**Kick-off: folding airframe for a 10 L crop-spraying drone**

Small drone builders want a four-rotor spraying frame that they can finish with their own power train. We supply the folding frame with its tank, pump, nozzles, power distribution and controller. They add motors, propellers, speed controllers and battery. Plan for 300 a year.

What the builders bring:
- A 12-cell battery of up to 50.4 V and 5 kg, 190 × 130 × 90 mm.
- Four motors, each 0.9 kg with propeller and speed controller, drawing 51 A at full thrust. They bolt down with M3 or M4 screws on circles of 25 to 45 mm.
- Propellers up to 30 in (762 mm), turning at 2,500 to 4,500 rpm, at least 40 mm above the motor's seat.
- Speed controllers of 70 × 50 × 15 mm, one near each motor.

What we need:
- 10 L of liquid, sprayed at 2 L/min through four nozzles.
- Frame with spray system: 6.5 kg.
- Full thrust is twice the thrust of hovering.
- One person folds it in the field without tools. Folded, it stands on its own gear and fits a box of 700 × 700 × 600 mm.
- It survives the loaded craft coming down on one end of its landing gear.
- Each nozzle takes a 20 N knock from any side.
- No hose joint may leak onto the battery.
- It works outdoors in dust, rain and spray chemicals.

Our own works machines metal, cuts sheet and tube, and assembles. Regular suppliers cover castings, forgings, extrusions, springs, plastics, rubber, circuit boards and surface treatment. Nobody in that chain works carbon fibre.

**Design reasoning**

**What the frame has to carry**

At the target mass the craft weighs 6.5 + 10 + 5 + 4 × 0.9 = 25.1 kg, or 246 N. Each rotor hovers at 62 N and pulls 123 N at full thrust. Two cases set the structure: full lift on every arm, and 246 N on the tip of one skid.

**Decisions**

1. **Rotor spacing.** I put the motors on a 1,200 mm diagonal. Neighbours are then 849 mm apart, which leaves more than 80 mm between 762 mm propellers.

2. **Arms that fold down.** The joints sit 315 mm from the centre and the outer arms hang at 86 degrees. The hinge pin lies 26 mm under the tube's axis, so lift closes the joint.
   - Folding up puts the pin on top, and lift then opens the joint. At 42 N m, a latch 50 mm from the pin would carry 840 N, and it would be loaded throughout the flight.
   - Folding sideways hangs the lift moment on an upright hinge, where any play lets the rotor move.

3. **The joint.** The motor is 292.5 mm from the pin, so 123 N gives 36 N m. I size for 42 N m, which is 144 N at the motor.
   - The raised arm stops on a land that starts 38 mm above the pin. Land and pin each take at most 42 / 0.038 = 1.1 kN. In double shear that is about 20 MPa in the 6 mm hardened stainless pin.
   - Below the land the face stands back 0.4 mm, so it cannot bind near the pin.
   - Two flanged bushes carry the tongue.
   - Both halves are milled 6061-T6 and open right through for hose and wires.

4. **The latch.** With the rotors stopped it holds the arm's weight, about 3.5 N m or 70 N at the catch, and landing shocks on top. A lever swings sideways on an upright shoulder screw. Its outer tooth runs on a 3 degree wedge, which draws the joint tight and locks itself. A ball plunger holds the lever when lift unloads the wedge.

5. **Arm tubes.** With carbon ruled out, I use 34.9 mm tube in 6061-T6, with a 1.6 mm wall inboard and 1.2 mm outboard.
   - At the outer root clamp, 144 N × 442 mm / 1,335 mm³ = 48 MPa.
   - Stiffness decides the diameter. As a plain cantilever the inner section gives 2.6 mm at the motor under that lift. A 25.4 mm tube with the same wall would give 7.1 mm.

6. **Rotor lean.** Each rotor leans 3 degrees to help the yaw: 62 N × sin 3° × 0.6 m = 1.9 N m at hover. Spring pins through the clamps fix the angle, so it does not rest on friction. Every inner tube has both root holes, and the choice of hole gives a left or a right lean.

7. **The body as a box.** Two aluminium plates stand 44 mm apart on eight root clamps and eight posts. The clamps of an arm are 54 mm apart, so the outer one takes 144 × 500 / 54 = 1.3 kN. Laser-cut plate needs no dedicated tool at 300 a year, which a cast centre would.

8. **Battery in the tank's top.** On top of the canopy, a pack left in place would bring the folded height to about 602 mm, over the limit, and put 5 kg at the craft's highest point. A recess in the tank keeps the pack low and near the centre, under a strap.

9. **Tank.** It is rotation-moulded HDPE, 3 mm thick, with a floor that falls 3 degrees toward the outlet's end. Moulded pockets scatter in pitch, so the tank clamps have 5.5 × 7 mm slots over their heat-set inserts.

10. **Landing gear.** Two skids 600 mm apart carry six legs that lean 23.5 degrees, tied by one cross brace. A skid's tip overhangs its tee by 165 mm: 246 N × 165 mm / 233 mm³ = 174 MPa. 7075-T6 yields at about 503 MPa.

11. **Hoses and leads.** The pump hangs from the brace under the tank, and the three tees are tied on top of the brace. Four unbroken 6 mm hoses run from there through the body and arms to the nozzles. Folding pulls them by about 27 mm at each joint, so that slack stays in the arm. Four size 015 nozzles pass 4 × 0.51 = 2.0 L/min at 2.2 bar. The bought pump gives up to 5 L/min.

12. **Power.** Four motors at 51 A, plus the pump, draw about 205 A. Two pairs of 8 AWG leads feed one distribution board. Pump and controller each have a fuse.

**How it is made**

- Plates, root clamps, brace clamps, pump plate: laser-cut aluminium. The root clamps are then bored and tapped.
- Joint halves, levers, motor mounts, leg sockets, tank clamps: milled aluminium.
- Posts, stalk feet, leg ferrules, hinge pins, filler neck and cap, outlet boss: turned from bar.
- Arms, legs, skids, brace: sawn tube, drilled in jigs and anodised.
- Canopy: vacuum-formed ASA, which asks for draft and round edges.
- Fairings, collars, skid tees: injection-moulded, since each is needed 1,200 or 1,800 times a year.
- Brace tees: printed nylon, only 600 a year.
- Controller tray, mount covers, stalks: phenolic laminate, where loads are light.
- Bought: pump, nozzles, push-in fittings, controller, receiver, throttle switch, bushes, plungers, inserts and screws.

**Assembly and service**

1. Build each side of the gear from its skid up, and join the sides by the brace.
2. Screw the pump to its plate and hang the plate on the brace.
3. Slide in the tank and bolt it to the legs.
4. Screw the lower plate, with posts and root clamps, to the leg sockets.
5. Slide in the inner arms and pin them. Add the upper plate, whose long screws draw the clamps tight.
6. Lower the power board through the 86 mm window; add tray and controller, with the throttle switch on top.
7. Pin on the outer arms and try each latch.
8. Fit canopy, strainer and cap.

The tees and hoses come loose with the kit. With the canopy off, the builder ties on the tees, draws the hoses and tests with water.

With the tray off, the plugs pulled and the battery leads' ties cut, the board lifts out again through the same window. The outer screws of the two middle leg sockets lie at a window's edge and need the upper plate off.

**Check against the brief**

- *10 L:* estimated at 11 L to the brim; to be confirmed by filling.
- *2 L/min:* 2.0 L/min calculated at the nozzles; hose losses to be tested.
- *6.5 kg:* missed. The estimate is 7.3 kg, the price of aluminium tube. The craft then takes off at 25.9 kg, and a user bound to 25 kg fills about 9 L. I know no cheap way to take out 0.8 kg, so I ask the buyer: may 7.3 kg stand, or do we pay to seek the weight in the milled parts and the tank?
- *Folded box:* met for the frame as we supply it, about 634 × 605 × 512 mm, standing on the skids. The builder's propellers are longer than the box, so they must fold or come off. His motors can stay on if height and radius add up to 100 mm or less: the seat's centre folds to 276 mm from the middle, and the box allows 350 mm.
- *Folding by hand:* no tools needed; lever force to be tested.
- *Propellers:* met. The levers stand 21 mm above the motor's seat, 19 mm under the lowest propeller.
- *Battery, motor and speed controller fit:* met. The recess's floor is 215 × 144 mm before its corners are rounded, and the rounding lifts the pack's edges by less than 0.1 mm. The motor's slots span circles of 25 to 45 mm. Between hose and M4 screw heads the mount leaves 16.5 mm for the 15 mm speed controller, whose 70 × 50 mm clear the corner bosses.
- *Full thrust:* tubes and hinge pins have ample margin. The worst spot is a pin's hole under the outer tube, 3 × 35.3 = 106 MPa, where 6061-T6 yields at 276 MPa. The hinge pin bends at about 180 MPa and yields above 1,000 MPa. The thin upper plate needs a proof load.
- *Rotor speed:* an arm rings at an estimated 32 Hz, against 42 Hz at 2,500 rpm. To be tested; the rotors pass through it on starting.
- *Landing on one end:* at 25.9 kg the skid sees 180 MPa from the weight at rest, and yields at 503 / 180 = 2.8 times that. The shock has to be worked out from the speed of descent. Legs, tees and sockets are to be tested.
- *Nozzle knock:* about 35 MPa in the mount cover; to be tested.
- *Leaks:* met, with no hose joint over the battery. A spill at the filler can run into the recess, so the pack comes out for filling. The recess's lip alone would hold back up to 19 mm of liquid, so two grooves lead through it, one on each side of the battery's stop. They start 2 mm under the recess's floor and fall 3 degrees outward, so that on level ground no spill stands where the pack goes back.
- *Weather and chemicals:* anodised, stainless and coated parts; to be tested. The canopy's 8 mm lamp hole is still open and needs a sealed lamp or a plug.

Two weak spots remain. The pump's mount may ring near 46 Hz, close to the pump's 50 Hz at full speed; spraying runs at 20 to 25 Hz, so the controller must keep the pump to that range, or its plate must be stiffened. The motors' supply has neither fuse nor switch, so unplugging the battery is the only hard stop. Neither is usual on such craft, since either could drop it in flight; against a short the leads rely on their silicone cover, grommets and ties. Whether the kit may be sold so, or needs a fuse at the pack, is for the buyer to decide. The radio can disarm the controller, but not one that hangs. So a bought switch on top of the controller, worked by an output of the receiver's own, cuts the four throttle signals from a distance. It cuts only on command, and the receiver's failsafe is set to let the signals through when the radio link drops. The kit's instructions tell the builder to use speed controllers that stop when their signal fails, and to try this with the propellers off. The switch has still to be proved not to act by itself in flight; a loss of its 5 V would also stop the rotors, so before release it needs a second supply or a bypass that closes without power.

design.py (build123d, millimetres) builds the pieces and their assembly, and ends with product, the parts list, where each made piece names the folder of its shop programs. Its other words: bodies: what moves as one, the first standing still; joins: how the copies of a body hold; joints: a tree, each at 0 in the pose drawn; after: joints that move first; holds_by: the pair that keeps a setting, or hand, or load; flexible: thin and springy; stops: copies that meet at the end of a range; followers: pushed along until they touch; cables: drawn only; order: each copy with the way it comes from, and how far; show: about six seconds of the product at work; comes_out: pulls right out; in_place: wound, tied or threaded where it sits; carries: the load of its use; yearly: how many are made in a year; spec: the ratings, loads, sizes and flows of such a product; drives: what moves each axis; tools: tool points with their payload. Part 1 of 3:

FILE: design.py
"""Folding four-arm frame of a 10 L spraying drone: the kit, without motors, propellers and battery, with its spray system and a controller fitted."""
import functools
import math

from build123d import *


INCH = 25.4  # metal tube is stocked in inch sizes

# ---- Layout
ARM_Z = 435  # the arms' axes over the floor
ARM_ANGLES = (45, 135, 225, 315)
ARM_NAMES = ("rear right", "rear left", "front left", "front right")
JOINT_R = 315  # centre to the face of a fold joint
WHEELBASE = 1200
FOLD = 86  # the arms hang folded by this angle
TILT = 3  # each arm is pinned at this twist, so that its rotor leans and helps the yaw
TILTS = (TILT, -TILT, TILT, -TILT)
LATCH_OPEN = (42, 25, 42, 42)
VALVE_TURN, RING_TURN = (0, 0, 20, -165), (0, 0, 0, 180)  # each nozzle and its clamp about the stalk

# ---- Screw holes
M3_CLEAR, M25_CLEAR, M5_CLEAR, CLINCH_HOLE = 3.4, 2.9, 5.5, 4.2
LEAD_IN = 0.5

PLATE_GAP = 44
LOWER_T, UPPER_T, SHELF_T, TRAY_T, COVER_T = 1.9, 1.52, 1.9, 1.5, 3
DECK_Z = ARM_Z - PLATE_GAP / 2  # top of the lower plate
BELLY_Z = DECK_Z - LOWER_T
ROOF_Z = DECK_Z + PLATE_GAP  # underside of the upper plate
LOWER_HALF, LOWER_CORNER = 146, 179
UPPER_HALF, UPPER_CORNER = 137, 159
EDGE_BREAK = 0.4  # round the lower plate's rim, which hands hold, and under the upper plate's windows, which leads cross
CLAMP_RADII = (100, 154)
CLAMP_T, CLAMP_SCREWS, CLAMP_EDGE, CLAMP_SLIT = 7.94, (-17.5, 22), 4, 10  # the second screw crosses the slit
CLAMP_TAP, PINCH_TAP = (8, 9.5), (20, 21.5)  # thread and drill
POST_D, POST_THREAD = 6.35, 9
POSTS = [(sx * x, sy * y) for x, y in ((125, 34), (34, 125)) for sx in (1, -1) for sy in (1, -1)]
HOSE_GROMMET_R, WIRE_GROMMET = 70, (-80, 22)
LEAD_GROMMETS = [(-40, -95), (-34, -109), (34, -109), (40, -95)]
GROMMET_HOLE, GROMMET_BORE, GROMMET_OD, GROMMET_LIP = 10, 6, 14, 2  # each closes round one hose or lead
BOARD, BOARD_T, BOARD_CORNER, BOARD_HOLE, BOARD_HOLE_D, SPACER_H = 84, 2.4, 4, 35, 3.2, 10
BOARD_Z = DECK_Z + SPACER_H
WINDOW = BOARD + 2  # the board lifts out through the upper plate
LEAD_D, WIRE_D, TIE_W, TIE_T = 6, 1.8, 2.5, 1  # battery lead, pump wire and cable tie
LEAD_TIES, WIRE_TIE = [(-20, -60), (20, -60)], (-55, 14)  # where the leads are tied to the upper plate
VOLTS = 50  # a full 12-cell pack
BATTERY_PADS = [(-20, -33), (-5, -33), (5, -33), (20, -33)]  # minus, plus, plus, minus
BATTERY_HOLE = 5  # for the strands of an 8 AWG lead
PUMP_SOCKET_AT, PUMP_PITCH = (-33, 8), 3.96  # JST VH, three poles
SIGNAL_AT, SUPPLY_AT, SMALL_PITCH = (-22, 12), (34, 8), 2.5  # JST XH: two poles for the pump's signal, three for 12 V and the pack's voltage
TRAY, TRAY_HOLE, TRAY_SLOT = 112, 50, 44
CONTROLLER, CONTROLLER_PAD = (54, 40, 15), 3
PORT, PORT_DEEP, PORT_PITCH, RADIO_PORT_Y = (10, 5), 4, 11.5, -10  # the controller's sockets
RECEIVER, RECEIVER_Y, AERIAL = (30, 16, 9), -31, (3, 32)
SWITCH, SWITCH_ROWS = (50, 30, 13), (3.5, 9.5)  # the throttle switch on the controller, and the heights of the sockets in its back
TRAY_Z = ROOF_Z + UPPER_T + SPACER_H
CONTROLLER_Z = TRAY_Z + TRAY_T + CONTROLLER_PAD

# ---- Canopy, from the top of the lower plate
CANOPY_WALL, CANOPY_ROUND, CANOPY_DRAFT = 1.5, 5, 3
CANOPY_HALF, CANOPY_CORNER, CANOPY_BRIM = 142, 173, 145.5
EAVE_H = 60
EAVE_FRONT, EAVE_SIDE = (100, -139, EAVE_H), (139, -100, EAVE_H)
BROW, BROW_MID, HIP = (99, -117, 73), (0, -126, 72), (117, -99, 72)
CROWN_NOSE, CROWN_FRONT, CROWN_REAR, RIDGE_FRONT, RIDGE_REAR = (0, -62, 90), (63, -10, 92), (63, 80, 92), (0, -5, 99), (0, 84, 99)
EAVE_REAR, EAVE_HAUNCH = (100, 139, 54), (139, 100, 56)
RUMP, TAIL, TAIL_SIDE = (99, 112, 69), (0, 124, 81), (55, 122, 77)
FLUTE_R, FLUTE_ROUND, FLUTE_X, FLUTE_Y, FLUTE_OUT = 7, 3, 70, 21, 142
RIM_SCREW = 140.5
RIM_SCREWS = [(sx * FLUTE_X, sy * RIM_SCREW) for sx in (1, -1) for sy in (1, -1)] + [(s * RIM_SCREW, FLUTE_Y) for s in (1, -1)]
LAMP_D, LAMP_H = 8, 26
COLLAR_BACK, COLLAR_FRONT, COLLAR_W, COLLAR_H, ARCH_PLAY = 162, 178, 72, 52, 0.8
COLLAR_WALL, COLLAR_FLOOR, COLLAR_GRIP = 3, 1.6, (57.4, 39.4)

# ---- Arms; these are aluminium tube, with the taper as a shell round it
TUBE_D, INNER_WALL, OUTER_WALL = 1.375 * INCH, 1.6, 1.2
ROOT_R, TAPER_FROM, TAPER_TO = 92, 173, 262.5
ROOT_W, ROOT_H, FAIRING_WALL = 59, 40, 1.2
FAIRING_SEAT, FAIRING_BORE = 12, (35.1, 35.4)  # its glued seat: length, and the diameter at each end
SOCKET_D, THROAT_D = 35, 30
ARM_PIN_D, ARM_PIN_L = 2.5, 6  # a flush spring pin clocks the tube in every clamp, and keeps it there
ROOT_PINS = dict(zip((TILT, -TILT), CLAMP_RADII))  # the root clamp whose pin gives each twist

# ---- Fold joint: X along the arm from the joint's face, Z up from the tube's axis
SLEEVE_L, SLEEVE_R, FLAT_Y, FLAT_Z = 52, 19.75, 20.5, 9
FIXED_SEAT, MOVING_SEAT = 12, 8  # the tubes stop this far from the face
FLANGE_T, FLANGE_LOW, SCALLOP_R = 5, 20, 6.5
LAND_Z, FACE_RELIEF = 12, 0.4  # the raised arm stops on a land far from the pin; under it the moving half's face stands back
LUG_L, LUG_H, LUG_ROOT, PINCH_Y = 8, 7, 2.9, 23.5
SLIT_W, SLIT_L = 1.2, 26
PIN_X, PIN_Z, PIN_D, PIN_PLAY = -7.5, -26, 6, 0.03
PIN_HEAD_D, PIN_HEAD_H, PIN_THREAD, PIN_THREAD_L, PIN_HEX, PIN_SOCKET = 10, 4, 4, 6.5, 3, 2
EAR_L, EAR_BORE, EAR_SINK, EAR_RECESS = 15, 11.5, 4, 1.5
PIN_SHANK, PIN_RELIEF = 2 * (FLAT_Y - EAR_SINK) + 0.2, (3, 1.3)  # the nut is drawn against the pin's shoulder, and leaves the fork free
TONGUE_Y, TONGUE_R, TONGUE_L = 11, 5.9, 10
HEEL, HEEL_TIP, HEEL_ROOT, HEEL_R = 21, 4, (-6, -7.5), 6.6  # from the pin, as it lies folded under the sleeve
FOLD_PAD, FOLD_PAD_R, ANVIL_L = (12, 18, 4), 1.5, 29  # the rubber that the heel meets, and the flat that it is glued to
BUSH_D, BUSH_L, BUSH_FLANGE, BUSH_WALL = 8, 8, 12, 1
FORK_Y, FORK_LEAD, NUT_WASHER_T = TONGUE_Y + BUSH_WALL + 0.15, 0.8, 0.8
CUTTER_R, WEB_R = 2.1, 3.3  # inside corners, shallow and deep
DOWEL_Y, DOWEL_Z, DOWEL_OUT, DOWEL_DEEP, DOWEL_SEAT = 16.5, 8.5, 1.5, 6.5, (3.6, 2.5)
SLEEVE_PIN_X = 31  # on top of the fixed half, and under the moving half
PAD_L, PAD_Y, PAD_Z = 19, 8, 24.5
LATCH_X = -5.5  # the lever's pivot
STOP_L, STOP_W, STOP_Z = 6.5, 4, 31  # the lever's stop, on a corner of the pad
NOSE_L, NOSE_Z, NOSE_POCKET = 7, PAD_Z, 6.5
CATCH_IN, CATCH_OUT, CATCH_Y, CATCH_Z, SPINE_Z = 22, 29, 9, 27.3, 20.2
SHIM_T, WAVE_T, WAVE_GAP = 1, 0.5, 0.6
HUB_R, HUB_Z, LEVER_TOP = 7, PAD_Z + SHIM_T + WAVE_GAP, 41
LEVER_L, TAIL_L, RIB_Y = 34, 12, 1.5
BLADE_Z, BLADE_T, BLADE_ROOT, BLADE_TIP = 28, 3, 5, 10
TOOTH_Z, TOOTH_T, TOOTH_PLAY = 21.5, 3, 0.4
INNER_TOOTH_Z = NOSE_Z + 0.3  # the nose passes under it
WEDGE = 1.5  # catch and outer tooth lie this far off the pivot: a self-locking wedge of 3 degrees
SHOULDER_D, SHOULDER_L, SHOULDER_HEAD = 6, 10, 10  # ISO 7379 6 x 10
PLUNGER_D, PLUNGER_L, BALL_D, BALL_STROKE = 3.5, 9, 2.5, 0.8  # the detent in the catch
DETENT_R, DETENT_Z = (CATCH_IN + CATCH_OUT) / 2, BLADE_Z - 0.2
DETENT_SLOT, DETENT_SPAN = 2.4, (3, -12)  # under the blade: the ball drops in just before shut, and leaves the wedge its travel

# ---- Motor mount: X along the arm from the motor's axis
MOTOR_X = WHEELBASE / 2 - JOINT_R
NECK_END, NECK_ROOT, NECK_SEAT = -95, -60, -55
MOUNT_L, MOUNT_Y, CORNER_X, CORNER_Y, CORNER_R = 55, 37, 46, 32, 9
MOUNT_WALL, MOUNT_FLOOR, POCKET_R = 2, 2.5, 6.6
COVER_SCREWS = [(sx * 42, sy * 28) for sx in (1, -1) for sy in (1, -1)]
COVER_TAP = (6, 7.5)  # thread and drill
SHAFT_HOLE, MOTOR_SLOT, MOTOR_SLOTS, MOTOR_PCD = 10, 4.4, (12.5, 22.5), 64  # M4 on circles of 25 to 45, M3 on 64
VENT_X, VENT_L, VENT_W = 32, 32, 14
SEAT_SLIT_X, SEAT_SLIT = 21, (18, 2.4)
NECK_SLITS, NECK_SLIT_Z, NECK_PIN_X = (-78, -66), 14, -64
OUTER_TUBE_L = MOTOR_X + NECK_SEAT - MOVING_SEAT
STALK_X, STALK_L, HOSE_PORT_X = 38, 70, 17
STALK_D, STALK_WALL = 18, 1.5
STALK_BORE = STALK_D - 2 * STALK_WALL
FOOT_D, FOOT_T, FOOT_SPIGOT, FOOT_L, FOOT_BOLT = 24, 3, STALK_BORE - 0.2, 14, 10
WINDOW_AT, WINDOW_L, WINDOW_W = 29, 28, 9  # the hose's slot in a stalk
RING_D, RING_L, RING_LUG, RING_SCREW = 22, 12, 8, 14
NOZZLE_L, NOZZLE_CAP_L, NOZZLE_CAP_D = 38, 20, 27
MOUNT_Z = SLEEVE_R + 0.25
COVER_Z = -MOUNT_Z - COVER_T
STALK_END_Z = COVER_Z - FOOT_T - STALK_L

ROD_D, ROD_WALL = 11 / 16 * INCH, 1.2  # skids and brace
ROD_BORE = ROD_D - 2 * ROD_WALL
SKID_X, SKID_L, FOAM_D, FOAM_WALL, FOAM_L = 300, 510, 34, 8.75, 158
SKID_Z = FOAM_D / 2
LEAN, LEG_Y = 23.5, 68
LEG_YS = (-LEG_Y, 0, LEG_Y)
LEG_D, LEG_WALL, LEG_BORE, LOWER_LEG_D = 13 / 16 * INCH, 0.9, 20.75, 5 / 8 * INCH
SIN, COS = math.sin(math.radians(LEAN)), math.cos(math.radians(LEAN))
LEG_L = (BELLY_Z - SKID_Z) / COS
LOWER_LEG, UPPER_LEG = (12, 128), (102, LEG_L - 9)
FERRULE, FERRULE_TIP = (92, 132), 17.6  # joins the two tubes of a leg; only its cone shows
FERRULE_SPIGOT, FERRULE_BORE, FERRULE_THROAT = 18.6, 16, 13.5
GEAR_PIN_D, LEG_PIN_L, SKID_PIN_L, LEG_PIN_AT = 3, 20, 24, 115  # spring pins through each ferrule and skid tee
FITTING_D, FITTING_PLAY, MOULDED_PLAY, SINTERED_PLAY = 23.5, 0.1, 0.2, 0.3
SKID_TEE_L, SKID_TEE_H, SKID_BOLT = 44, 38, 28
BRACE_Z, BRACE_TEE, BRACE_TEE_BOLT, BRACE_SEAT, BRACE_REACH, BRACE_BOLT = 80, (44, 92), 52, 15, 43, 34
BRACE_AT = (BRACE_Z - SKID_Z) / COS
BRACE_HALF = SKID_X - BRACE_AT * SIN
SOCKET_L, SOCKET_OD, SOCKET_FLAT, SOCKET_NECK, SOCKET_BOLT = 38, 26, 12.4, 11, 26
SOCKET_FLANGE, SOCKET_FLANGE_T = 31, 6
SOCKET_SCREWS = [(x, y) for x in (-27, -19) for y in (-7, 7)]
KEY_SLOT = 7  # over those screws, in the upper plate
SOCKET_X = SKID_X - LEG_L * SIN
SHELF_X, SHELF_Y = (-228, -136), (-47, 34)  # the pump's plate
SEAT_X, SEAT_Y = (-128, -45), (-18, 98)  # its wing under the tank
SADDLE_XS, SADDLE_T, SADDLE_H, SADDLE_HALF, SADDLE_BOLT = (-221, -125, -60), 6.35, 11.5, 16, 12.5
SHELF_Z = BRACE_Z - SADDLE_H
PUMP_AT, PUMP_L, PUMP_W, PUMP_H = (-103, 56), 123, 76, 52
PUMP_FEET = [(x, y) for x in (-12, 28) for y in (-32, 32)]
PUMP_AXIS, PUMP_PORT_X, PUMP_PORT_Y = 28, -48, 38
CONNECTOR, CONNECTOR_X, CONNECTOR_IN = (8, 14, 20), 45, 5  # the pump's sealed plug
TEE_X, TEE_PITCH, TEE_REACH, TEE_D, TEE_BARREL = 68, 48, 19, 13, (6, 17)  # the tees lie on the brace, under the tank
TEE_Z = BRACE_Z + (ROD_D + TEE_D) / 2

# ---- Tank
TANK_WALL = 3
TANK_HALF, TANK_FRONT, TANK_REAR = 156, -152, 228
TANK_TOP, TANK_BOTTOM, TANK_FALL = 328, 177, 3  # the floor falls toward the outlet by this angle
BILGE_R, END_R, SHOULDER_R, BLEND_R, HORN_BLEND, NECK_BLEND = 72, 24, 12, 7, 10, 4
BAY_Z, BAY_HALF, BAY_REAR, BAY_SLOPE = 253, 72, 118, 30  # the battery's recess
LIP_Z, LIP_Y, STOP_HALF, STOP_H = 272, -116, 31, 9
DRAIN_X, DRAIN_REAR, DRAIN_W, DRAIN_DEEP, DRAIN_H, DRAIN_DRAFT, DRAIN_ROUND = 51, -80, 10, 2, 40, 5, 3  # grooves through the lip, from just under the recess's floor
HORN_R, HORN_BEND, HORN_X, HORN_Y, HORN_Z, HORN_TOP = 29, 34, 207, -113, 296, 340
FILLER_Y, FILLER_BOSS_D, FILLER_BOSS_H, FILLER_HOLE = 172, 76, 9, 50
FILLER_D, FILLER_PITCH, FILLER_H, FILLER_BORE, FILLER_SPIGOT = 60, 3, 22, 45, 49.9
FILLER_FLANGE, FILLER_RELIEF = (66, 3), (55.5, 6)  # diameter and length
FILLER_Z = TANK_TOP + FILLER_BOSS_H
CAP_D, CAP_H, CAP_WALL, CAP_RELIEF, VENT_HOLE = 68, 18, 3, (61, 6), 4
VENT_PORTS, VENT_PORT_R, VENT_PORT_D = 3, 4, 2  # under the skirt of the vent valve
GASKET_T, GASKET_D = 2, CAP_RELIEF[0] + 0.2
OUTLET_Y, OUTLET_HOLE, OUTLET_SPIGOT, OUTLET_D, OUTLET_L = -110, 22, 21.9, 31, 11
PIPE_D, PIPE_PITCH, PIPE_CORE, PIPE_L = 16.66, 1.337, 15.5, 8  # G3/8
BASKET_SEAT, BASKET_L, BASKET_FOOT, BASKET_WALL = (49, 2), 80, 36, 1.2  # the strainer in the filler
HANGER_Z, HANGER_H, HANGER_HALF, HANGER_REACH = TANK_TOP + 1, 20, 12.8, 19
HANGER_FOOT, WING_W, WING_T, HEAD_SEAT = 13, 13, 5, 6.5
HANGER_X = SKID_X - (HANGER_Z - SKID_Z) / COS * SIN
HANGER_BOLT_X, HANGER_BOLT_Y, HANGER_LUG, HANGER_PINCH = -24, 18, 5.5, [(14.5, 1), (14.5, 11)]
WING_SLOT = 7  # under each bolt's head, for the moulded tank's shrinkage
INSERT_D, INSERT_L, INSERT_FLANGE, INSERT_PROUD, POCKET_DEEP = 8, 11, 10, HANGER_Z - TANK_TOP, 12.5  # melted into blind pockets
PACK_W, PACK_H = 130, 90  # the builder's battery, 190 long
LOOP_Y, LOOP_Z, LOOP_PITCH = 35, 277, 48  # a loop for its strap, low on each slope of the recess
LOOP_SPAN, LOOP_H, LOOP_BAR, LOOP_FOOT, LOOP_HOLE = 31, 6, 4, 1.5, 6.5
STRAP_W, STRAP_T = 25, 1.2
INSERTS = [(sx * (HANGER_X + HANGER_BOLT_X), sy * LEG_Y + y) for sx in (1, -1) for sy in (1, -1) for y in (-HANGER_BOLT_Y, HANGER_BOLT_Y)]

UP = (Align.CENTER, Align.CENTER, Align.MIN)
DOWN = (Align.CENTER, Align.CENTER, Align.MAX)


# ================================================================ Shared features

def turned(point, angle):
    """A point of a sketch, turned about its origin."""
    c, s = math.cos(math.radians(angle)), math.sin(math.radians(angle))
    return (point[0] * c - point[1] * s, point[0] * s + point[1] * c)


def rod(start, way, d, length):
    """A cylinder from a point along a direction: a boss to add or a hole to subtract."""
    return Solid.make_cylinder(d / 2, length, Plane(start, z_dir=way))


def funnel(mouth, way, d, size=LEAD_IN):
    """The lead-in chamfer at the mouth of a bore."""
    return Solid.make_cone(d / 2 + size, d / 2, size, Plane(mouth, z_dir=way))


def tapped(start, way, d, thread, drilled):
    """A blind tapped hole: the thread at its major diameter, then the tap drill's run and its point."""
    core = d - {2.5: 0.45, 3: 0.5, 4: 0.7, 5: 0.8}[d]
    point = Solid.make_cone(core / 2, 0, 0.3 * core, Plane(Vector(start) + Vector(way) * drilled, z_dir=way))
    return rod(start, way, d, thread).fuse(rod(start, way, core, drilled), point)


def inside_corners(builder):
    """The vertices at which the outline of a sketch turns inward."""
    face = builder.faces()[0]
    ring = [turned((0.2, 0), 11.25 + 22.5 * k) for k in range(16)]
    return [v for v in face.outer_wire().vertices() if sum(face.is_inside((v.X + x, v.Y + y, 0)) for x, y in ring) > 9]


def blend(builder, radius, where=lambda middle: True):
    """Rounds the edges at which two faces of the part still meet at an angle."""
    edges = {}
    for face in builder.faces():
        for edge in face.edges():
            edges.setdefault(edge, []).append(face.normal_at(edge @ 0.5))
    fillet([e for e, n in edges.items() if len(n) == 2 and n[0].dot(n[1]) < 0.9999 and where(e @ 0.5)], radius)


def octagon(half, corner):
    """The body's outline: a square whose corners are cut square to the arms."""
    with BuildSketch() as outline:
        Rectangle(2 * half, 2 * half)
        Rectangle(2 * corner, 2 * corner, rotation=45, mode=Mode.INTERSECT)
        fillet(outline.vertices(), 6)
    return outline.sketch


def tube(d, wall, start, end, cross_holes=()):
    """A length of tube along Z, with holes (height, diameter) across it."""
    with BuildPart() as part:
        with BuildSketch(Plane.XY.offset(start)):
            Circle(d / 2)
            Circle(d / 2 - wall, mode=Mode.SUBTRACT)
        extrude(amount=end - start)
        for z, hole in cross_holes:
            add(rod((-d, 0, z), (1, 0, 0), hole, 2 * d), mode=Mode.SUBTRACT)
    return part.part


# ================================================================ Centre body

CLOSED_SIDES, SLIT_SIDES = ([turned((r, y), a) for a in ARM_ANGLES for r in CLAMP_RADII] for y in CLAMP_SCREWS)
CLAMP_BOLTS = CLOSED_SIDES + SLIT_SIDES
SOCKET_BOLTS = [(s * (SOCKET_X + x), leg + y) for s in (1, -1) for leg in LEG_YS for x, y in SOCKET_SCREWS]
BOARD_BOLTS = [turned((BOARD_HOLE, BOARD_HOLE), 90 * k) for k in range(4)]
TRAY_BOLTS = [turned((TRAY_HOLE, TRAY_HOLE), 90 * k) for k in range(4)]
HOSE_GROMMETS = [turned((HOSE_GROMMET_R, 0), a) for a in ARM_ANGLES]
GROMMETS = LEAD_GROMMETS + HOSE_GROMMETS + [WIRE_GROMMET]
LOWER_BOLTS = CLAMP_BOLTS + POSTS + SOCKET_BOLTS + BOARD_BOLTS
LEAD_PAIR, WIRE_ROW = 2 * (LEAD_D + 0.1), 3 * (WIRE_D + 0.1)  # the widths that the ties go round
TIE_HOLES = ([(x + s * (LEAD_PAIR / 2 + 1.2), y) for x, y in LEAD_TIES for s in (1, -1)]
             + [(WIRE_TIE[0], WIRE_TIE[1] + s * (WIRE_ROW / 2 + 1.2)) for s in (1, -1)])
UPPER_HOLES = CLAMP_BOLTS + POSTS + TRAY_BOLTS + TIE_HOLES


def make_lower_plate():
    with BuildPart() as plate:
        with BuildSketch():
            add(octagon(LOWER_HALF, LOWER_CORNER))
            with Locations(*LOWER_BOLTS):
                Circle(M3_CLEAR / 2, mode=Mode.SUBTRACT)
            with Locations(*RIM_SCREWS):
                Circle(CLINCH_HOLE / 2, mode=Mode.SUBTRACT)
            with Locations(*GROMMETS):
                Circle(GROMMET_HOLE / 2, mode=Mode.SUBTRACT)
        extrude(amount=LOWER_T)
        under, *_, top = plate.faces().sort_by(Axis.Z)
        chamfer(under.outer_wire().edges() + top.outer_wire().edges(), EDGE_BREAK)
    return plate.part


def make_upper_plate():
    with BuildPart() as plate:
        with BuildSketch():
            add(octagon(UPPER_HALF, UPPER_CORNER))
            with Locations(*RIM_SCREWS):
                Circle(FLUTE_R + 5, mode=Mode.SUBTRACT)  # room for the canopy's flutes
            with Locations(*UPPER_HOLES):
                Circle(M3_CLEAR / 2, mode=Mode.SUBTRACT)
            RectangleRounded(WINDOW, WINDOW, BOARD_CORNER + 1, mode=Mode.SUBTRACT)
            with PolarLocations(88, 4):
                RectangleRounded(44, 64, 12, mode=Mode.SUBTRACT)
            corner_screws = [(x, y) for x, y in SOCKET_BOLTS if abs(y) > LEG_Y / 2]
            for inner, outer in zip(corner_screws[::4] + corner_screws[1::4], corner_screws[2::4] + corner_screws[3::4]):
                SlotCenterPoint((Vector(inner) + Vector(outer)) / 2, outer, KEY_SLOT, mode=Mode.SUBTRACT)
        extrude(amount=UPPER_T)
        windows = plate.faces().sort_by(Axis.Z)[0].inner_wires().sort_by(SortBy.LENGTH)[-5:]
        chamfer(windows.edges(), EDGE_BREAK)
    return plate.part


def make_controller_tray():
    with BuildPart() as tray:
        with BuildSketch():
            RectangleRounded(TRAY, TRAY, 6)
            with Locations(*TRAY_BOLTS):
                Circle(M3_CLEAR / 2, mode=Mode.SUBTRACT)
            with PolarLocations(TRAY_SLOT, 4):
                SlotOverall(40, 8, rotation=90, mode=Mode.SUBTRACT)  # for straps and leads
        extrude(amount=TRAY_T)
    return tray.part


def make_power_board():
    with BuildPart() as board:
        with BuildSketch():
            RectangleRounded(BOARD, BOARD, BOARD_CORNER)
            with Locations(*BOARD_BOLTS):
                Circle(BOARD_HOLE_D / 2, mode=Mode.SUBTRACT)
            with Locations(*BATTERY_PADS):
                Circle(BATTERY_HOLE / 2, mode=Mode.SUBTRACT)
            with Locations(PUMP_SOCKET_AT), GridLocations(0, PUMP_PITCH, 1, 3):
                Circle(1.7 / 2, mode=Mode.SUBTRACT)
        extrude(amount=BOARD_T)
    return board.part


def make_post():
    with BuildPart() as post:
        Cylinder(POST_D / 2, PLATE_GAP, align=UP)
        for z, way in ((0, 1), (PLATE_GAP, -1)):
            add(tapped((0, 0, z), (0, 0, way), 3, POST_THREAD, POST_THREAD + 2), mode=Mode.SUBTRACT)
    return post.part


def root_clamp_blank(bore):
    """The clamp as it is cut from plate, lying flat round its bore; +Y is up."""
    closed, slit = CLAMP_SCREWS
    with BuildPart() as blank:
        with BuildSketch():
            with Locations(((closed + slit) / 2, 0)):
                RectangleRounded(slit - closed + 2 * CLAMP_EDGE, PLATE_GAP, 0.8)
            Circle(bore / 2, mode=Mode.SUBTRACT)
            with Locations((0, CLAMP_SLIT)):
                Rectangle(PLATE_GAP, SLIT_W, align=(Align.MIN, Align.CENTER), mode=Mode.SUBTRACT)
        extrude(amount=CLAMP_T / 2, both=True)
    return blank.part


def make_root_clamp():
    """A slit ring, screwed to both plates. The upper screw at the slit draws it onto the arm."""
    (closed, slit), top = CLAMP_SCREWS, PLATE_GAP / 2
    with BuildPart() as clamp:
        add(root_clamp_blank(SOCKET_D))
        add(funnel((0, 0, CLAMP_T / 2), (0, 0, -1), SOCKET_D), mode=Mode.SUBTRACT)
        add([tapped((x, s * top, 0), (0, -s, 0), 3, *CLAMP_TAP) for x, s in ((closed, 1), (closed, -1), (slit, -1))], mode=Mode.SUBTRACT)
        add([tapped((slit, top, 0), (0, -1, 0), 3, *PINCH_TAP), rod((slit, top, 0), (0, -1, 0), M3_CLEAR, top - CLAMP_SLIT)], mode=Mode.SUBTRACT)
        add(rod((0, 0, 0), (-1, 0, 0), ARM_PIN_D, PLATE_GAP), mode=Mode.SUBTRACT)
    return clamp.part


def arch(grow):
    """The opening round an arm's root, across the arm."""
    w, h = COLLAR_W + 2 * grow, COLLAR_H + 2 * grow
    with BuildSketch() as outline:
        SlotOverall(w, h)
        Rectangle(w, h, align=(Align.CENTER, Align.MAX))
    return outline.sketch


def collar_room():
    """The hollow in the collar's back. Z runs along the arm, Y up."""
    with BuildPart() as room:
        with BuildSketch():
            SlotOverall(COLLAR_W - 2 * COLLAR_WALL, COLLAR_H - 2 * COLLAR_WALL)
            split(bisect_by=Plane.XZ.offset(PLATE_GAP / 2 - COLLAR_FLOOR), keep=Keep.BOTTOM)
        extrude(amount=COLLAR_FRONT - COLLAR_BACK - COLLAR_WALL, taper=1)
    return room.part


def make_arm_collar():
    """A soft cup round the arm, which fills the canopy's arch."""
    deep, floor = COLLAR_FRONT - COLLAR_BACK, Plane.XZ.offset(PLATE_GAP / 2)
    with BuildPart() as collar:
        with BuildSketch():
            SlotOverall(COLLAR_W, COLLAR_H)
            split(bisect_by=floor, keep=Keep.BOTTOM)
        extrude(amount=deep, taper=1)
        fillet(collar.faces().sort_by(Axis.Z)[-1].edges(), 1.5)
        with BuildSketch():
            add(arch(0))
            split(bisect_by=floor, keep=Keep.BOTTOM)
        extrude(amount=COLLAR_WALL)
        add(collar_room(), mode=Mode.SUBTRACT)
        with BuildSketch():
            SlotOverall(*COLLAR_GRIP)  # grips the fairing
        extrude(amount=deep, mode=Mode.SUBTRACT)
    return collar.part


def canopy_facets():
    """Three points of each facet of the canopy's roof, on the right half."""
    back = lambda p: (p[0], -p[1], p[2])
    left = lambda p: (-p[0], p[1], p[2])
    return [(EAVE_FRONT, BROW_MID, BROW), (EAVE_FRONT, EAVE_SIDE, BROW), (EAVE_SIDE, back(EAVE_SIDE), HIP),
            (BROW_MID, BROW, CROWN_NOSE), (BROW, CROWN_NOSE, CROWN_FRONT), (HIP, CROWN_FRONT, CROWN_REAR),
            (CROWN_NOSE, CROWN_FRONT, RIDGE_FRONT), (CROWN_FRONT, CROWN_REAR, RIDGE_REAR),
            (EAVE_REAR, EAVE_HAUNCH, RUMP), (EAVE_REAR, left(EAVE_REAR), TAIL), (EAVE_REAR, RUMP, TAIL_SIDE),
            (RUMP, TAIL_SIDE, CROWN_REAR), (TAIL, TAIL_SIDE, RIDGE_REAR)]


@functools.cache
def canopy_body(inset):
    """The canopy as one solid, inset from its outer face; it runs on below the rim."""
    lean = math.radians(CANOPY_DRAFT)
    planes = []
    for k in range(8):
        x, y = turned((1, 0), 45 * k)
        reach = CANOPY_CORNER if k % 2 else CANOPY_HALF
        planes.append(Plane((x * reach, y * reach, 0), z_dir=(x * math.cos(lean), y * math.cos(lean), math.sin(lean))))
    for facet in canopy_facets():
        for side in (1, -1):
            a, b, c = (Vector(side * x, y, z) for x, y, z in facet)
            normal = (b - a).cross(c - a)
            planes.append(Plane(a, z_dir=normal if normal.Z > 0 else -normal))
    with BuildPart() as body:
        with Locations((0, 0, -20)):
            Box(400, 400, 200, align=UP)
        for plane in planes:
            split(bisect_by=plane.offset(-CANOPY_ROUND), keep=Keep.BOTTOM)
        offset(amount=CANOPY_ROUND - inset, kind=Kind.ARC)
        for x, y in RIM_SCREWS:
            out = Vector(0, math.copysign(1, y)) if abs(y) > abs(x) else Vector(math.copysign(1, x), 0)
            way = Vector(0, 0, math.cos(lean)) - out * math.sin(lean)
            add(rod(Vector(x, y) + out * (FLUTE_OUT - RIM_SCREW) - way * 30, way, 2 * (FLUTE_R + inset), 130), mode=Mode.SUBTRACT)
        split(bisect_by=Plane.XY.offset(-10), keep=Keep.TOP)
        blend(body, FLUTE_ROUND - inset, lambda p: p.Z > -9)
    return body.part


def make_canopy():
    with BuildPart() as canopy:
        add(canopy_body(0))
        split(bisect_by=Plane.XY, keep=Keep.TOP)
        with BuildSketch():
            add(octagon(CANOPY_BRIM, LOWER_CORNER))
        extrude(amount=CANOPY_WALL)
        add(canopy_body(CANOPY_WALL), mode=Mode.SUBTRACT)
        fillet(canopy.faces().sort_by(Axis.Z)[0].inner_wires()[0].edges(), 2)
        for a in ARM_ANGLES:
            with BuildSketch(Plane.YZ.rotated((0, 0, a)).offset(COLLAR_BACK - 15)):
                with Locations((0, PLATE_GAP / 2)):
                    add(arch(ARCH_PLAY))
            extrude(amount=50, mode=Mode.SUBTRACT)
        add(rod((0, -LOWER_HALF, LAMP_H), (0, 1, 0), LAMP_D, 15), mode=Mode.SUBTRACT)
        for x, y in RIM_SCREWS:
            add(rod((x, y, 0), (0, 0, 1), M3_CLEAR, 3), mode=Mode.SUBTRACT)
    return canopy.part


# ================================================================ Arms

def oval(x, w, h):
    """A section of the arm's fairing: round sides, with flats above and below where it is wider than high."""
    r, y = h / 2, (w - h) / 2
    corner = (y, r) if y else turned((0, r), -15)
    at = lambda sy, sz: (x, sy * corner[0], sz * corner[1])
    crown = lambda s: Edge.make_line(at(-s, s), at(s, s)) if y else Edge.make_three_point_arc(at(-s, s), (x, 0, s * r), at(s, s))
    flank = lambda s: Edge.make_three_point_arc(at(s, s), (x, s * w / 2, 0), at(s, -s))
    return Face(Wire([crown(1), flank(1), crown(-1), flank(-1)]))


def fairing_body(inset):
    """The taper of the inner arm as one solid, inset from its outer face."""
    tip, seat = (bore + 2 * (FAIRING_WALL - inset) for bore in FAIRING_BORE)
    with BuildPart() as body:
        loft([oval(TAPER_FROM, ROOT_W - 2 * inset, ROOT_H - 2 * inset), oval(TAPER_TO - FAIRING_SEAT, seat, seat), oval(TAPER_TO, tip, tip)], ruled=True)
    return body.part


def make_arm_fairing():
    """Glued on the tube at its tip; its root sits in the collar."""
    with BuildPart() as fairing:
        add(fairing_body(0))
        add(fairing_body(FAIRING_WALL), mode=Mode.SUBTRACT)
    return fairing.part


# The pins' holes in each tube: how far along it, and the angle round it
INNER_ARM = (ROOT_R, JOINT_R - FIXED_SEAT)
INNER_PINS = [(JOINT_R - SLEEVE_PIN_X, 90), *[(r, 180 - tilt) for tilt, r in ROOT_PINS.items()]]
OUTER_PINS = [(SLEEVE_PIN_X - MOVING_SEAT, 270), *[(MOTOR_X + NECK_PIN_X - MOVING_SEAT, a) for a in (0, 180)]]


def arm_tube(wall, start, end, pins):
    """Z runs along the arm, Y up."""
    with BuildPart() as arm:
        add(tube(TUBE_D, wall, start, end))
        add([rod((0, 0, z), (*turned((1, 0), a), 0), ARM_PIN_D, TUBE_D) for z, a in pins], mode=Mode.SUBTRACT)
    return arm.part


def make_inner_arm():
    return arm_tube(INNER_WALL, *INNER_ARM, INNER_PINS)


def make_outer_tube():
    return arm_tube(OUTER_WALL, 0, OUTER_TUBE_L, OUTER_PINS)


def sleeve_outline(ridge=0, top=0, flange=False, keel=False, anvil=False):
    """A tube socket seen along the arm: round, with a flat at each side; a scalloped ridge may stand on it, a flange round it, and under it the tongue's keel or the fold pad's anvil."""
    touch = turned((SLEEVE_R, 0), math.degrees(math.atan2(FLAT_Z, FLAT_Y) + math.acos(SLEEVE_R / math.hypot(FLAT_Y, FLAT_Z))))
    y = ridge + SCALLOP_R
    z = math.sqrt((SLEEVE_R + SCALLOP_R) ** 2 - y * y)  # the scallop's centre
    root = tuple(v * SLEEVE_R / (SLEEVE_R + SCALLOP_R) for v in (y, z))
    with BuildSketch() as outline:
        with BuildLine():
            if flange:
                FilletPolyline((0, -FLANGE_LOW), (FLAT_Y, -FLANGE_LOW), (FLAT_Y, z - SCALLOP_R), (y, z - SCALLOP_R), radius=2.5)
                RadiusArc((y, z - SCALLOP_R), (ridge, z), SCALLOP_R)
            else:
                if keel:
                    c, s = (v / SLEEVE_R for v in touch)
                    low = ((TONGUE_Y + SCALLOP_R) * c - SLEEVE_R - SCALLOP_R) / s
                    foot = (TONGUE_Y + SCALLOP_R * (1 - c), low + SCALLOP_R * s)
                    Polyline((0, PIN_Z), (TONGUE_Y, PIN_Z), (TONGUE_Y, low))
                    RadiusArc((TONGUE_Y, low), foot, SCALLOP_R)
                elif anvil:
                    foot = (FOLD_PAD[1] / 2, -FLANGE_LOW)
                    Line((0, -FLANGE_LOW), foot)
                else:
                    foot = (touch[0], -touch[1])
                    RadiusArc((0, -SLEEVE_R), foot, -SLEEVE_R)
                Polyline(foot, (FLAT_Y, -FLAT_Z), (FLAT_Y, FLAT_Z), touch)
                RadiusArc(touch, root if ridge else (0, SLEEVE_R), -SLEEVE_R)
                if ridge:
                    RadiusArc(root, (ridge, z), SCALLOP_R)
            if ridge:
                Polyline((ridge, z), (ridge, top), (0, top))
            mirror(about=Plane.YZ)
        make_face()
    return outline.sketch


def pinch_lugs(end, way, root=0):
    """The two lugs at the open end of a socket, which lies from there in this direction along X."""
    with BuildPart() as lugs:
        with BuildSketch() as plan:
            with Locations((end + way * LUG_L / 2, 0)):
                SlotOverall(2 * PINCH_Y + LUG_L, LUG_L, rotation=90)
            if root:
                with Locations((end + way * LUG_L, 0)):
                    Rectangle(2 * LUG_L, 2 * FLAT_Y)
                fillet(inside_corners(plan), root)
        extrude(amount=LUG_H, both=True)
    return lugs.part


def socket_cuts(end, way, depth):
    """The bore for the 35 mm tube, its lead-in, the slit and the two pinch screws' holes."""
    x = end + way * LUG_L / 2
    slit = Solid.make_box(SLIT_L, 80, SLIT_W, Plane((min(end, end + way * SLIT_L), -40, -SLIT_W / 2)))
    screws = [rod((x, s * PINCH_Y, 0), (0, 0, up), d, LUG_H) for s in (1, -1) for up, d in ((1, M3_CLEAR), (-1, 3))]
    return [rod((end, 0, 0), (way, 0, 0), SOCKET_D, depth), funnel((end, 0, 0), (way, 0, 0), SOCKET_D), slit, *screws]


def make_fixed_half():
    with BuildPart() as half:
        for outline, start, end in ((sleeve_outline(PAD_Y, PAD_Z, True), 0, FLANGE_T), (sleeve_outline(PAD_Y, PAD_Z, anvil=True), FLANGE_T, PAD_L),
                                    (sleeve_outline(anvil=True), PAD_L, ANVIL_L), (sleeve_outline(), ANVIL_L, SLEEVE_L)):
            extrude(Plane.YZ.offset(-start) * outline, end - start, (-1, 0, 0))
        add(pinch_lugs(-SLEEVE_L, 1))
        with Locations((-PAD_L, -PAD_Y, PAD_Z)):
            Box(STOP_L, STOP_W, STOP_Z - PAD_Z, align=Align.MIN)
        with BuildSketch(Plane.XZ) as ear:
            Rectangle(EAR_L, -PIN_Z - PIN_X, align=(Align.MAX, Align.MAX))
            low = ear.vertices().group_by(Axis.Y)[0].sort_by(Axis.X)
            fillet(low[-1], -PIN_X - 0.2)
            fillet(low[0], 3)
        extrude(amount=FLAT_Y, both=True)
        with BuildSketch(Plane.YZ):  # the fork's gap, relieved in its corners
            with Locations((0, -FLANGE_LOW)):
                Rectangle(2 * FORK_Y, 20, align=(Align.CENTER, Align.MAX))
                with Locations((FORK_Y - CUTTER_R, 0), (CUTTER_R - FORK_Y, 0)):
                    Circle(CUTTER_R)
        extrude(amount=-EAR_L, mode=Mode.SUBTRACT)
        with BuildSketch(Plane.XY.offset(-FLANGE_LOW)):  # the fork's lead-in
            Polygon((0, FORK_Y + FORK_LEAD), (-FORK_LEAD, FORK_Y), (-FORK_LEAD, -FORK_Y), (0, -FORK_Y - FORK_LEAD), align=None)
        extrude(amount=-EAR_L, mode=Mode.SUBTRACT)
        add([Solid.make_cone(2 * FORK_LEAD, 0, 2 * FORK_LEAD, Plane((0, s * (FORK_Y - FORK_LEAD), -FLANGE_LOW), z_dir=(-1, 0, 0))) for s in (1, -1)], mode=Mode.SUBTRACT)
        add(socket_cuts(-SLEEVE_L, 1, SLEEVE_L - FIXED_SEAT), mode=Mode.SUBTRACT)
        add([rod((0, 0, 0), (-1, 0, 0), THROAT_D, SLEEVE_L), funnel((0, 0, 0), (-1, 0, 0), THROAT_D)], mode=Mode.SUBTRACT)
        add([rod((PIN_X, -FLAT_Y, PIN_Z), (0, 1, 0), PIN_D, 2 * FLAT_Y), funnel((PIN_X, EAR_SINK - FLAT_Y, PIN_Z), (0, 1, 0), PIN_D)], mode=Mode.SUBTRACT)
        for s in (1, -1):
            add(rod((PIN_X, s * FLAT_Y, PIN_Z), (0, -s, 0), EAR_BORE, EAR_SINK), mode=Mode.SUBTRACT)
            with BuildSketch(Plane.XZ.offset(s * FLAT_Y)):
                with Locations((PIN_X, PIN_Z + 8)):
                    SlotCenterToCenter(14, 6, rotation=90)
            extrude(amount=-s * EAR_RECESS, mode=Mode.SUBTRACT)
            add(rod((0, s * DOWEL_Y, DOWEL_Z), (-1, 0, 0), 3, DOWEL_DEEP), mode=Mode.SUBTRACT)
        for x, y, d in ((LATCH_X, 0, 5), (-SLEEVE_PIN_X, 0, ARM_PIN_D)):
            add(rod((x, y, 0), (0, 0, 1), d, PAD_Z), mode=Mode.SUBTRACT)
    return half.part


def make_fold_pad():
    with BuildPart() as pad:
        with BuildSketch():
            RectangleRounded(*FOLD_PAD[:2], FOLD_PAD_R)
        extrude(amount=FOLD_PAD[2])
    return pad.part


def tongue_outline():
    """The hinge's tongue from the side. Its heel lies flat on the fold pad when the arm is folded."""
    top = -FLANGE_LOW - FOLD_PAD[2] - PIN_Z
    at = lambda p: (PIN_X + p[0], PIN_Z + p[1])
    instep, *tip, root = (at(turned(p, FOLD)) for p in ((-math.sqrt(TONGUE_R ** 2 - top ** 2), top), (-HEEL, top), (-HEEL, top - HEEL_TIP), HEEL_ROOT))
    with BuildSketch() as outline:
        with BuildLine():
            Polyline(instep, *tip, root, (TONGUE_L, PIN_Z), (TONGUE_L, -10), (0, -10), (0, PIN_Z + TONGUE_R), at((0, TONGUE_R)))
            RadiusArc(at((0, TONGUE_R)), instep, -TONGUE_R)
        make_face()
        corner = lambda p: outline.vertices().sort_by_distance((*p, 0))[0]
        fillet([corner(instep), corner(root)], HEEL_R)
        fillet([corner(p) for p in tip], 1)
    return outline.sketch


def make_moving_half():
    with BuildPart() as half:
        ridge = LATCH_X + CATCH_OUT + 0.5
        for outline, start, end in ((sleeve_outline(CATCH_Y, CATCH_Z, True), 0, FLANGE_T), (sleeve_outline(CATCH_Y, CATCH_Z, keel=True), FLANGE_T, TONGUE_L),
                                    (sleeve_outline(CATCH_Y, CATCH_Z), TONGUE_L, ridge), (sleeve_outline(), ridge, SLEEVE_L)):
            extrude(Plane.YZ.offset(start) * outline, end - start, (1, 0, 0))
        add(pinch_lugs(SLEEVE_L, -1))
        extrude(Plane.XZ * tongue_outline(), TONGUE_Y, both=True)
        with BuildSketch(Plane.YZ):  # the tongue's roots
            for s in (1, -1):
                with Locations((s * (TONGUE_Y + WEB_R / 2), -FLANGE_LOW - WEB_R / 2)):
                    Rectangle(WEB_R, WEB_R)
                with Locations((s * (TONGUE_Y + WEB_R), -FLANGE_LOW - WEB_R)):
                    Circle(WEB_R, mode=Mode.SUBTRACT)
        extrude(amount=FLANGE_T)
        with BuildSketch(Plane.XY.offset(SPINE_Z)):  # the ridge is cut down, but for the nose and the catch
            with Locations((NOSE_L, 0)):
                Rectangle(30, 40, align=(Align.MIN, Align.CENTER))
            with BuildSketch(mode=Mode.SUBTRACT):
                with Locations((LATCH_X, WEDGE)):
                    Circle(CATCH_OUT)
                with Locations((LATCH_X, 0)):
                    Circle(CATCH_IN, mode=Mode.SUBTRACT)
        extrude(amount=10, mode=Mode.SUBTRACT)
        with Locations((0, 0, NOSE_Z)):
            Box(2 * NOSE_L, 40, 10, align=UP, mode=Mode.SUBTRACT)
        with BuildSketch(Plane.YZ):  # the notch in the nose
            with Locations((0, SLEEVE_R - 2)):
                RectangleRounded(2 * NOSE_POCKET, 15, CUTTER_R, align=(Align.CENTER, Align.MIN))
        extrude(amount=FLANGE_T - 1, mode=Mode.SUBTRACT)
        with BuildSketch(Plane.YZ):  # the face's relief, round the tongue
            with Locations((0, LAND_Z)):
                Rectangle(2 * FLAT_Y, LAND_Z - PIN_Z, align=(Align.CENTER, Align.MAX))
            with Locations((0, PIN_Z)):
                Rectangle(2 * TONGUE_Y, 2 * TONGUE_R, mode=Mode.SUBTRACT)
        extrude(amount=FACE_RELIEF, mode=Mode.SUBTRACT)
        add(socket_cuts(SLEEVE_L, -1, SLEEVE_L - MOVING_SEAT), mode=Mode.SUBTRACT)
        add([rod((0, 0, 0), (1, 0, 0), THROAT_D, SLEEVE_L), funnel((0, 0, 0), (1, 0, 0), THROAT_D, LEAD_IN + FACE_RELIEF)], mode=Mode.SUBTRACT)
        add([rod((PIN_X, -FLAT_Y, PIN_Z), (0, 1, 0), BUSH_D, 2 * FLAT_Y), *[funnel((PIN_X, s * TONGUE_Y, PIN_Z), (0, -s, 0), BUSH_D) for s in (1, -1)]], mode=Mode.SUBTRACT)
        add(rod((SLEEVE_PIN_X, 0, 0), (0, 0, -1), ARM_PIN_D, FLAT_Y), mode=Mode.SUBTRACT)
        add(rod((LATCH_X + DETENT_R, 0, DETENT_Z), (0, 0, -1), PLUNGER_D, PLUNGER_L), mode=Mode.SUBTRACT)
        add([rod((0, s * DOWEL_Y, DOWEL_Z), (1, 0, 0), *DOWEL_SEAT) for s in (1, -1)], mode=Mode.SUBTRACT)
    return half.part


def make_hinge_pin():
    """Z runs from under the head toward the thread."""
    with BuildPart() as pin:
        Cylinder(PIN_HEAD_D / 2, PIN_HEAD_H, align=DOWN)
        chamfer(pin.edges().sort_by(Axis.Z)[0], LEAD_IN)
        with BuildSketch(Plane.XZ):
            r, m, core, end = (PIN_D - PIN_PLAY) / 2, PIN_THREAD / 2, PIN_RELIEF[0] / 2, PIN_SHANK + PIN_THREAD_L
            Polygon((0, 0), (r, 0), (r, PIN_SHANK - 0.2), (r - 0.2, PIN_SHANK), (core, PIN_SHANK), (core, PIN_SHANK + PIN_RELIEF[1]), (m, PIN_SHANK + PIN_RELIEF[1]),
                    (m, end - 0.5), (m - 0.5, end), (0, end), align=None)
        revolve(axis=Axis.Z)
        with BuildSketch(Plane.XY.offset(-PIN_HEAD_H)):
            RegularPolygon(PIN_HEX / 2, 6, major_radius=False)
        extrude(amount=PIN_SOCKET, mode=Mode.SUBTRACT)
        add(rod((0, 0, -PIN_HEAD_H), (0, 0, 1), PIN_HEX, PIN_SOCKET + 0.6), mode=Mode.SUBTRACT)
    return pin.part


def make_latch_lever():
    """Round its pivot, shut. The two teeth straddle the catch of the moving half, the outer one draws the joint tight, and the catch's ball clicks into the slot between them."""
    with BuildSketch() as blade:
        Polygon((0, -BLADE_ROOT), (LEVER_L, -BLADE_TIP), (LEVER_L, BLADE_TIP), (0, BLADE_ROOT), align=None)
        Circle(LEVER_L, mode=Mode.INTERSECT)
    with BuildSketch() as rib:
        Circle(HUB_R)
        with Locations((-TAIL_L, 0)):
            Rectangle(TAIL_L + LEVER_L, 2 * RIB_Y, align=(Align.MIN, Align.CENTER))
        Circle(LEVER_L, mode=Mode.INTERSECT)
        fillet(inside_corners(rib), CUTTER_R)
    with BuildPart() as lever:
        with BuildSketch(Plane.XY.offset(BLADE_Z)) as plan:
            add([blade.sketch, rib.sketch])
            fillet(inside_corners(plan), CUTTER_R)
        extrude(amount=BLADE_T)
        with BuildSketch(Plane.XY.offset(BLADE_Z)):
            add(rib.sketch)
        extrude(amount=LEVER_TOP - BLADE_Z)
        add(rod((0, 0, HUB_Z), (0, 0, 1), 2 * HUB_R, BLADE_Z - HUB_Z))
        for inner, outer, off, end in ((CATCH_OUT, LEVER_L, WEDGE, TOOTH_Z), (CATCH_IN - TOOTH_PLAY - TOOTH_T, CATCH_IN - TOOTH_PLAY, 0, INNER_TOOTH_Z)):
            with BuildSketch(Plane.XY.offset(end)) as tooth:
                Circle(outer)
                with Locations((0, off)):
                    Circle(inner, mode=Mode.SUBTRACT)
                add(blade.sketch, mode=Mode.INTERSECT)
                chamfer([v for v in tooth.vertices() if abs(math.hypot(v.X, v.Y) - CATCH_OUT) < 1 or abs(math.hypot(v.X, v.Y) - CATCH_IN) < 1], 1.2)  # lead-ins
            extrude(amount=BLADE_Z - end)
        with BuildSketch(Plane.XY.offset(BLADE_Z)):
            first, last = (Vector(turned((DETENT_R, 0), a)) for a in DETENT_SPAN)
            SlotCenterPoint((first + last) / 2, last, DETENT_SLOT)
        extrude(amount=BALL_STROKE, mode=Mode.SUBTRACT)
        add(rod((0, 0, HUB_Z), (0, 0, 1), SHOULDER_D + 0.03, 20), mode=Mode.SUBTRACT)
        add(rod((0, 0, PAD_Z + SHOULDER_L), (0, 0, 1), SHOULDER_HEAD + 1, 20), mode=Mode.SUBTRACT)
    return lever.part


def barrel(inset=0):
    """The motor mount's plan, without its neck."""
    x, y = CORNER_X - inset, CORNER_Y - inset
    with BuildSketch() as outline:
        with BuildLine():
            for s in (1, -1):
                ThreePointArc((s * x, -s * y), (s * (MOUNT_L - inset), 0), (s * x, s * y))
                ThreePointArc((s * x, s * y), (0, s * (MOUNT_Y - inset)), (-s * x, s * y))
        make_face()
        fillet(outline.vertices(), CORNER_R - inset)
    return outline.sketch

def make_motor_mount():
    with BuildPart() as mount:
        with BuildSketch() as plan:
            add(barrel())
            with Locations((NECK_END, 0)):
                Rectangle(-NECK_END, 2 * FLAT_Y, align=(Align.MIN, Align.CENTER))
            fillet(inside_corners(plan), 10)
            split(bisect_by=Plane.YZ.offset(NECK_ROOT))
        extrude(amount=MOUNT_Z, both=True)
        extrude(Plane.YZ.offset(NECK_END) * sleeve_outline(), NECK_ROOT - NECK_END, (1, 0, 0))
        add(pinch_lugs(NECK_END, 1, LUG_ROOT))
        with BuildSketch(Plane.XY.offset(MOUNT_Z - MOUNT_FLOOR)) as pocket:
            add(barrel(MOUNT_WALL))
            RegularPolygon(sum(COVER_SCREWS[0]) - 4.5, 4, mode=Mode.INTERSECT)  # leaves a boss in each corner
            fillet(pocket.vertices(), POCKET_R)
        extrude(amount=-2 * MOUNT_Z, mode=Mode.SUBTRACT)
        with BuildSketch(Plane.XY.offset(MOUNT_Z)):
            Circle(SHAFT_HOLE / 2)
            with PolarLocations(sum(MOTOR_SLOTS) / 2, 4, 45):
                SlotCenterToCenter(MOTOR_SLOTS[1] - MOTOR_SLOTS[0], MOTOR_SLOT)
            with PolarLocations(MOTOR_PCD / 2, 4, 45):
                Circle(M3_CLEAR / 2)
            with PolarLocations(VENT_X, 2):
                add(vent())
            with PolarLocations(SEAT_SLIT_X, 2):
                SlotOverall(*SEAT_SLIT, rotation=90)
        extrude(amount=-MOUNT_FLOOR, mode=Mode.SUBTRACT)
        add(socket_cuts(NECK_END, 1, NECK_SEAT - NECK_END), mode=Mode.SUBTRACT)
        add(rod((NECK_END, 0, 0), (1, 0, 0), THROAT_D, 55), mode=Mode.SUBTRACT)
        add(rod((NECK_PIN_X, -FLAT_Y, 0), (0, 1, 0), ARM_PIN_D, 2 * FLAT_Y), mode=Mode.SUBTRACT)
        for s in (1, -1):
            with Locations(*[(x, 0, s * (NECK_SLIT_Z + 5)) for x in NECK_SLITS]):
                Box(SLIT_W, 60, 10, mode=Mode.SUBTRACT)
            add([tapped((x, y, s * MOUNT_Z), (0, 0, -s), 2.5, *COVER_TAP) for x, y in COVER_SCREWS], mode=Mode.SUBTRACT)
    return mount.part


def vent():
    """A lens-shaped window in the motor's seat."""
    with BuildSketch() as outline:
        with BuildLine():
            for s in (1, -1):
                ThreePointArc((0, -VENT_L / 2 - 2), (s * VENT_W / 2, 0), (0, VENT_L / 2 + 2))
        make_face()
        fillet(outline.vertices(), 2.5)
    return outline.sketch


def make_mount_cover():
    with BuildPart() as cover:
        with BuildSketch():
            add(barrel())
            with Locations(*COVER_SCREWS):
                Circle(M25_CLEAR / 2, mode=Mode.SUBTRACT)
            with Locations((STALK_X, 0)):
                Circle(M5_CLEAR / 2, mode=Mode.SUBTRACT)
            with Locations((HOSE_PORT_X - 12, 0)):
                RectangleRounded(38, 20, 3, mode=Mode.SUBTRACT)  # for the hose
        extrude(amount=COVER_T)
    return cover.part


def make_stalk_foot():
    with BuildPart() as foot:
        Cylinder(FOOT_D / 2, FOOT_T, align=DOWN)
        Cylinder(FOOT_SPIGOT / 2, FOOT_T + FOOT_L, align=DOWN)
        chamfer(foot.edges().sort_by(Axis.Z)[0], LEAD_IN)
        Cylinder(5 / 2, FOOT_T + FOOT_L, align=DOWN, mode=Mode.SUBTRACT)
        add(rod((0, -FOOT_D, -FOOT_T - FOOT_BOLT), (0, 1, 0), 3, 2 * FOOT_D), mode=Mode.SUBTRACT)
    return foot.part


def make_stalk():
    """Hangs down from z = 0."""
    with BuildPart() as stalk:
        add(tube(STALK_D, STALK_WALL, -STALK_L, 0))
        add(rod((0, -STALK_D, -FOOT_BOLT), (0, 1, 0), M3_CLEAR, 2 * STALK_D), mode=Mode.SUBTRACT)
        with BuildSketch(Plane.YZ):
            with Locations((0, -WINDOW_AT)):
                SlotOverall(WINDOW_L, WINDOW_W, rotation=90)
        extrude(amount=-STALK_D, mode=Mode.SUBTRACT)
    return stalk.part


def make_nozzle_clamp():
    """A slit ring: one screw draws it onto the stalk, the other onto the nozzle."""
    with BuildPart() as ring:
        with BuildSketch() as outline:
            Circle(RING_D / 2)
            Rectangle(RING_LUG, RING_SCREW + 2.8, align=(Align.CENTER, Align.MIN))
            fillet(inside_corners(outline), CUTTER_R)
            Circle((STALK_D + FITTING_PLAY) / 2, mode=Mode.SUBTRACT)
            Rectangle(SLIT_W, RING_D, align=(Align.CENTER, Align.MIN), mode=Mode.SUBTRACT)
        extrude(amount=RING_L / 2, both=True)
        for z in (-RING_L / 4, RING_L / 4):
            add([rod((0, RING_SCREW, z), (-1, 0, 0), M25_CLEAR, RING_LUG), rod((0, RING_SCREW, z), (1, 0, 0), 2.5, RING_LUG)], mode=Mode.SUBTRACT)
    return ring.part


def make_nozzle_body():
    """Hangs from the stalk's end at z = 0. Its anti-drip valve stands toward +X."""
    valve = -19
    with BuildPart() as body:
        with BuildSketch(Plane.XZ):
            r = STALK_BORE / 2 - 0.1
            Polygon((0, 10), (r - 1, 10), (r, 9), (r, 0), (STALK_D / 2, 0), (STALK_D / 2, -6.5), (11, -6.5), (11, -8), (7, -8), (7, -29), (9, -30), (9, -32),
                    (11, -32), (11, -33.5), (9, -33.5), (9, -NOZZLE_L - 8), (0, -NOZZLE_L - 8), align=None)
        revolve(axis=Axis.Z)
        with BuildSketch(Plane.XY.offset(valve)):
            Polygon((-10, 0), (-10, 7), (-7, 10), (8, 10), (8, 12.5), (20, 12.5), (22, 10), (22, 6), (29, 5.5), (29, 2), (26, 2), (26, 0), align=None)
        revolve(axis=Axis((0, 0, valve), (1, 0, 0)))
        with BuildSketch(Plane.YZ.offset(9)):  # wings of the valve's nut
            with Locations((0, valve)):
                with PolarLocations(12.5, 4, 45):
                    Rectangle(5, 2)
        extrude(amount=11)
        with Locations((0, 0, valve - 1)):  # a rib on each side, from flange to flange
            Box(1.5, 21.5, 24.5)
        add([rod((0, 0, 10), (0, 0, -1), 6.1, 14), rod((0, 0, 10), (0, 0, -1), 4, 70)], mode=Mode.SUBTRACT)
    return body.part


def make_nozzle_cap():
    """The bayonet cap with its tip, from its open end at z = 0."""
    with BuildPart() as cap:
        with BuildSketch(Plane.XZ):
            r = NOZZLE_CAP_D / 2
            Polygon((9, 0), (r, 0), (r, -11), (r - 2, -13), (8, -14), (7, -NOZZLE_CAP_L), (0.8, -NOZZLE_CAP_L), (2, -12), (9, -12), align=None)
        revolve(axis=Axis.Z)
        for a in (0, 180):
            with BuildSketch(Plane.XZ.rotated((0, 0, a + 90))):
                Polygon((10, -3), (r, -3), (17, -11), (17, -17), (6, -19), (6, -13), (10, -13), align=None)
            extrude(amount=1.3, both=True)
        with BuildSketch():
            with PolarLocations(r - 0.3, 6):
                Circle(1.3)
        extrude(amount=-10)
    return cap.part


# ================================================================ Landing gear

LEG_PIN = (LEG_PIN_AT, GEAR_PIN_D)
UPPER_LEG_HOLES, LOWER_LEG_HOLES = [(LEG_L - SOCKET_BOLT, M3_CLEAR), LEG_PIN], [(SKID_BOLT, M3_CLEAR), LEG_PIN]
MIDDLE_LEG_HOLES = LOWER_LEG_HOLES + [(BRACE_TEE_BOLT, M3_CLEAR)]
SKID_HOLES = [(y, GEAR_PIN_D) for y in LEG_YS]
BRACE_HOLES = [(s * (BRACE_HALF - BRACE_BOLT), M3_CLEAR) for s in (1, -1)]


def make_upper_leg():
    return tube(LEG_D, LEG_WALL, *UPPER_LEG, UPPER_LEG_HOLES)


def make_lower_leg():
    return tube(LOWER_LEG_D, ROD_WALL, *LOWER_LEG, LOWER_LEG_HOLES)


def make_middle_lower_leg():
    return tube(LOWER_LEG_D, ROD_WALL, *LOWER_LEG, MIDDLE_LEG_HOLES)


def make_leg_ferrule():
    """The upper leg stops on its outer shoulder and the lower leg on its inner one."""
    (low, high), spigot, bore, throat = FERRULE, FERRULE_SPIGOT / 2, FERRULE_BORE / 2, FERRULE_THROAT / 2
    with BuildPart() as ferrule:
        with BuildSketch(Plane.XZ):
            Polygon((bore, low), (FERRULE_TIP / 2, low), (LEG_D / 2, UPPER_LEG[0]), (spigot, UPPER_LEG[0]), (spigot, high - LEAD_IN), (spigot - LEAD_IN, high),
                    (throat, high), (throat, LOWER_LEG[1]), (bore, LOWER_LEG[1]), align=None)
        revolve(axis=Axis.Z)
        add(rod((-LEG_D, 0, LEG_PIN_AT), (1, 0, 0), GEAR_PIN_D, 2 * LEG_D), mode=Mode.SUBTRACT)
    return ferrule.part


def make_skid():
    return tube(ROD_D, ROD_WALL, -SKID_L / 2, SKID_L / 2, SKID_HOLES)


def make_brace():
    return tube(ROD_D, ROD_WALL, BRACE_SEAT - BRACE_HALF, BRACE_HALF - BRACE_SEAT, BRACE_HOLES)
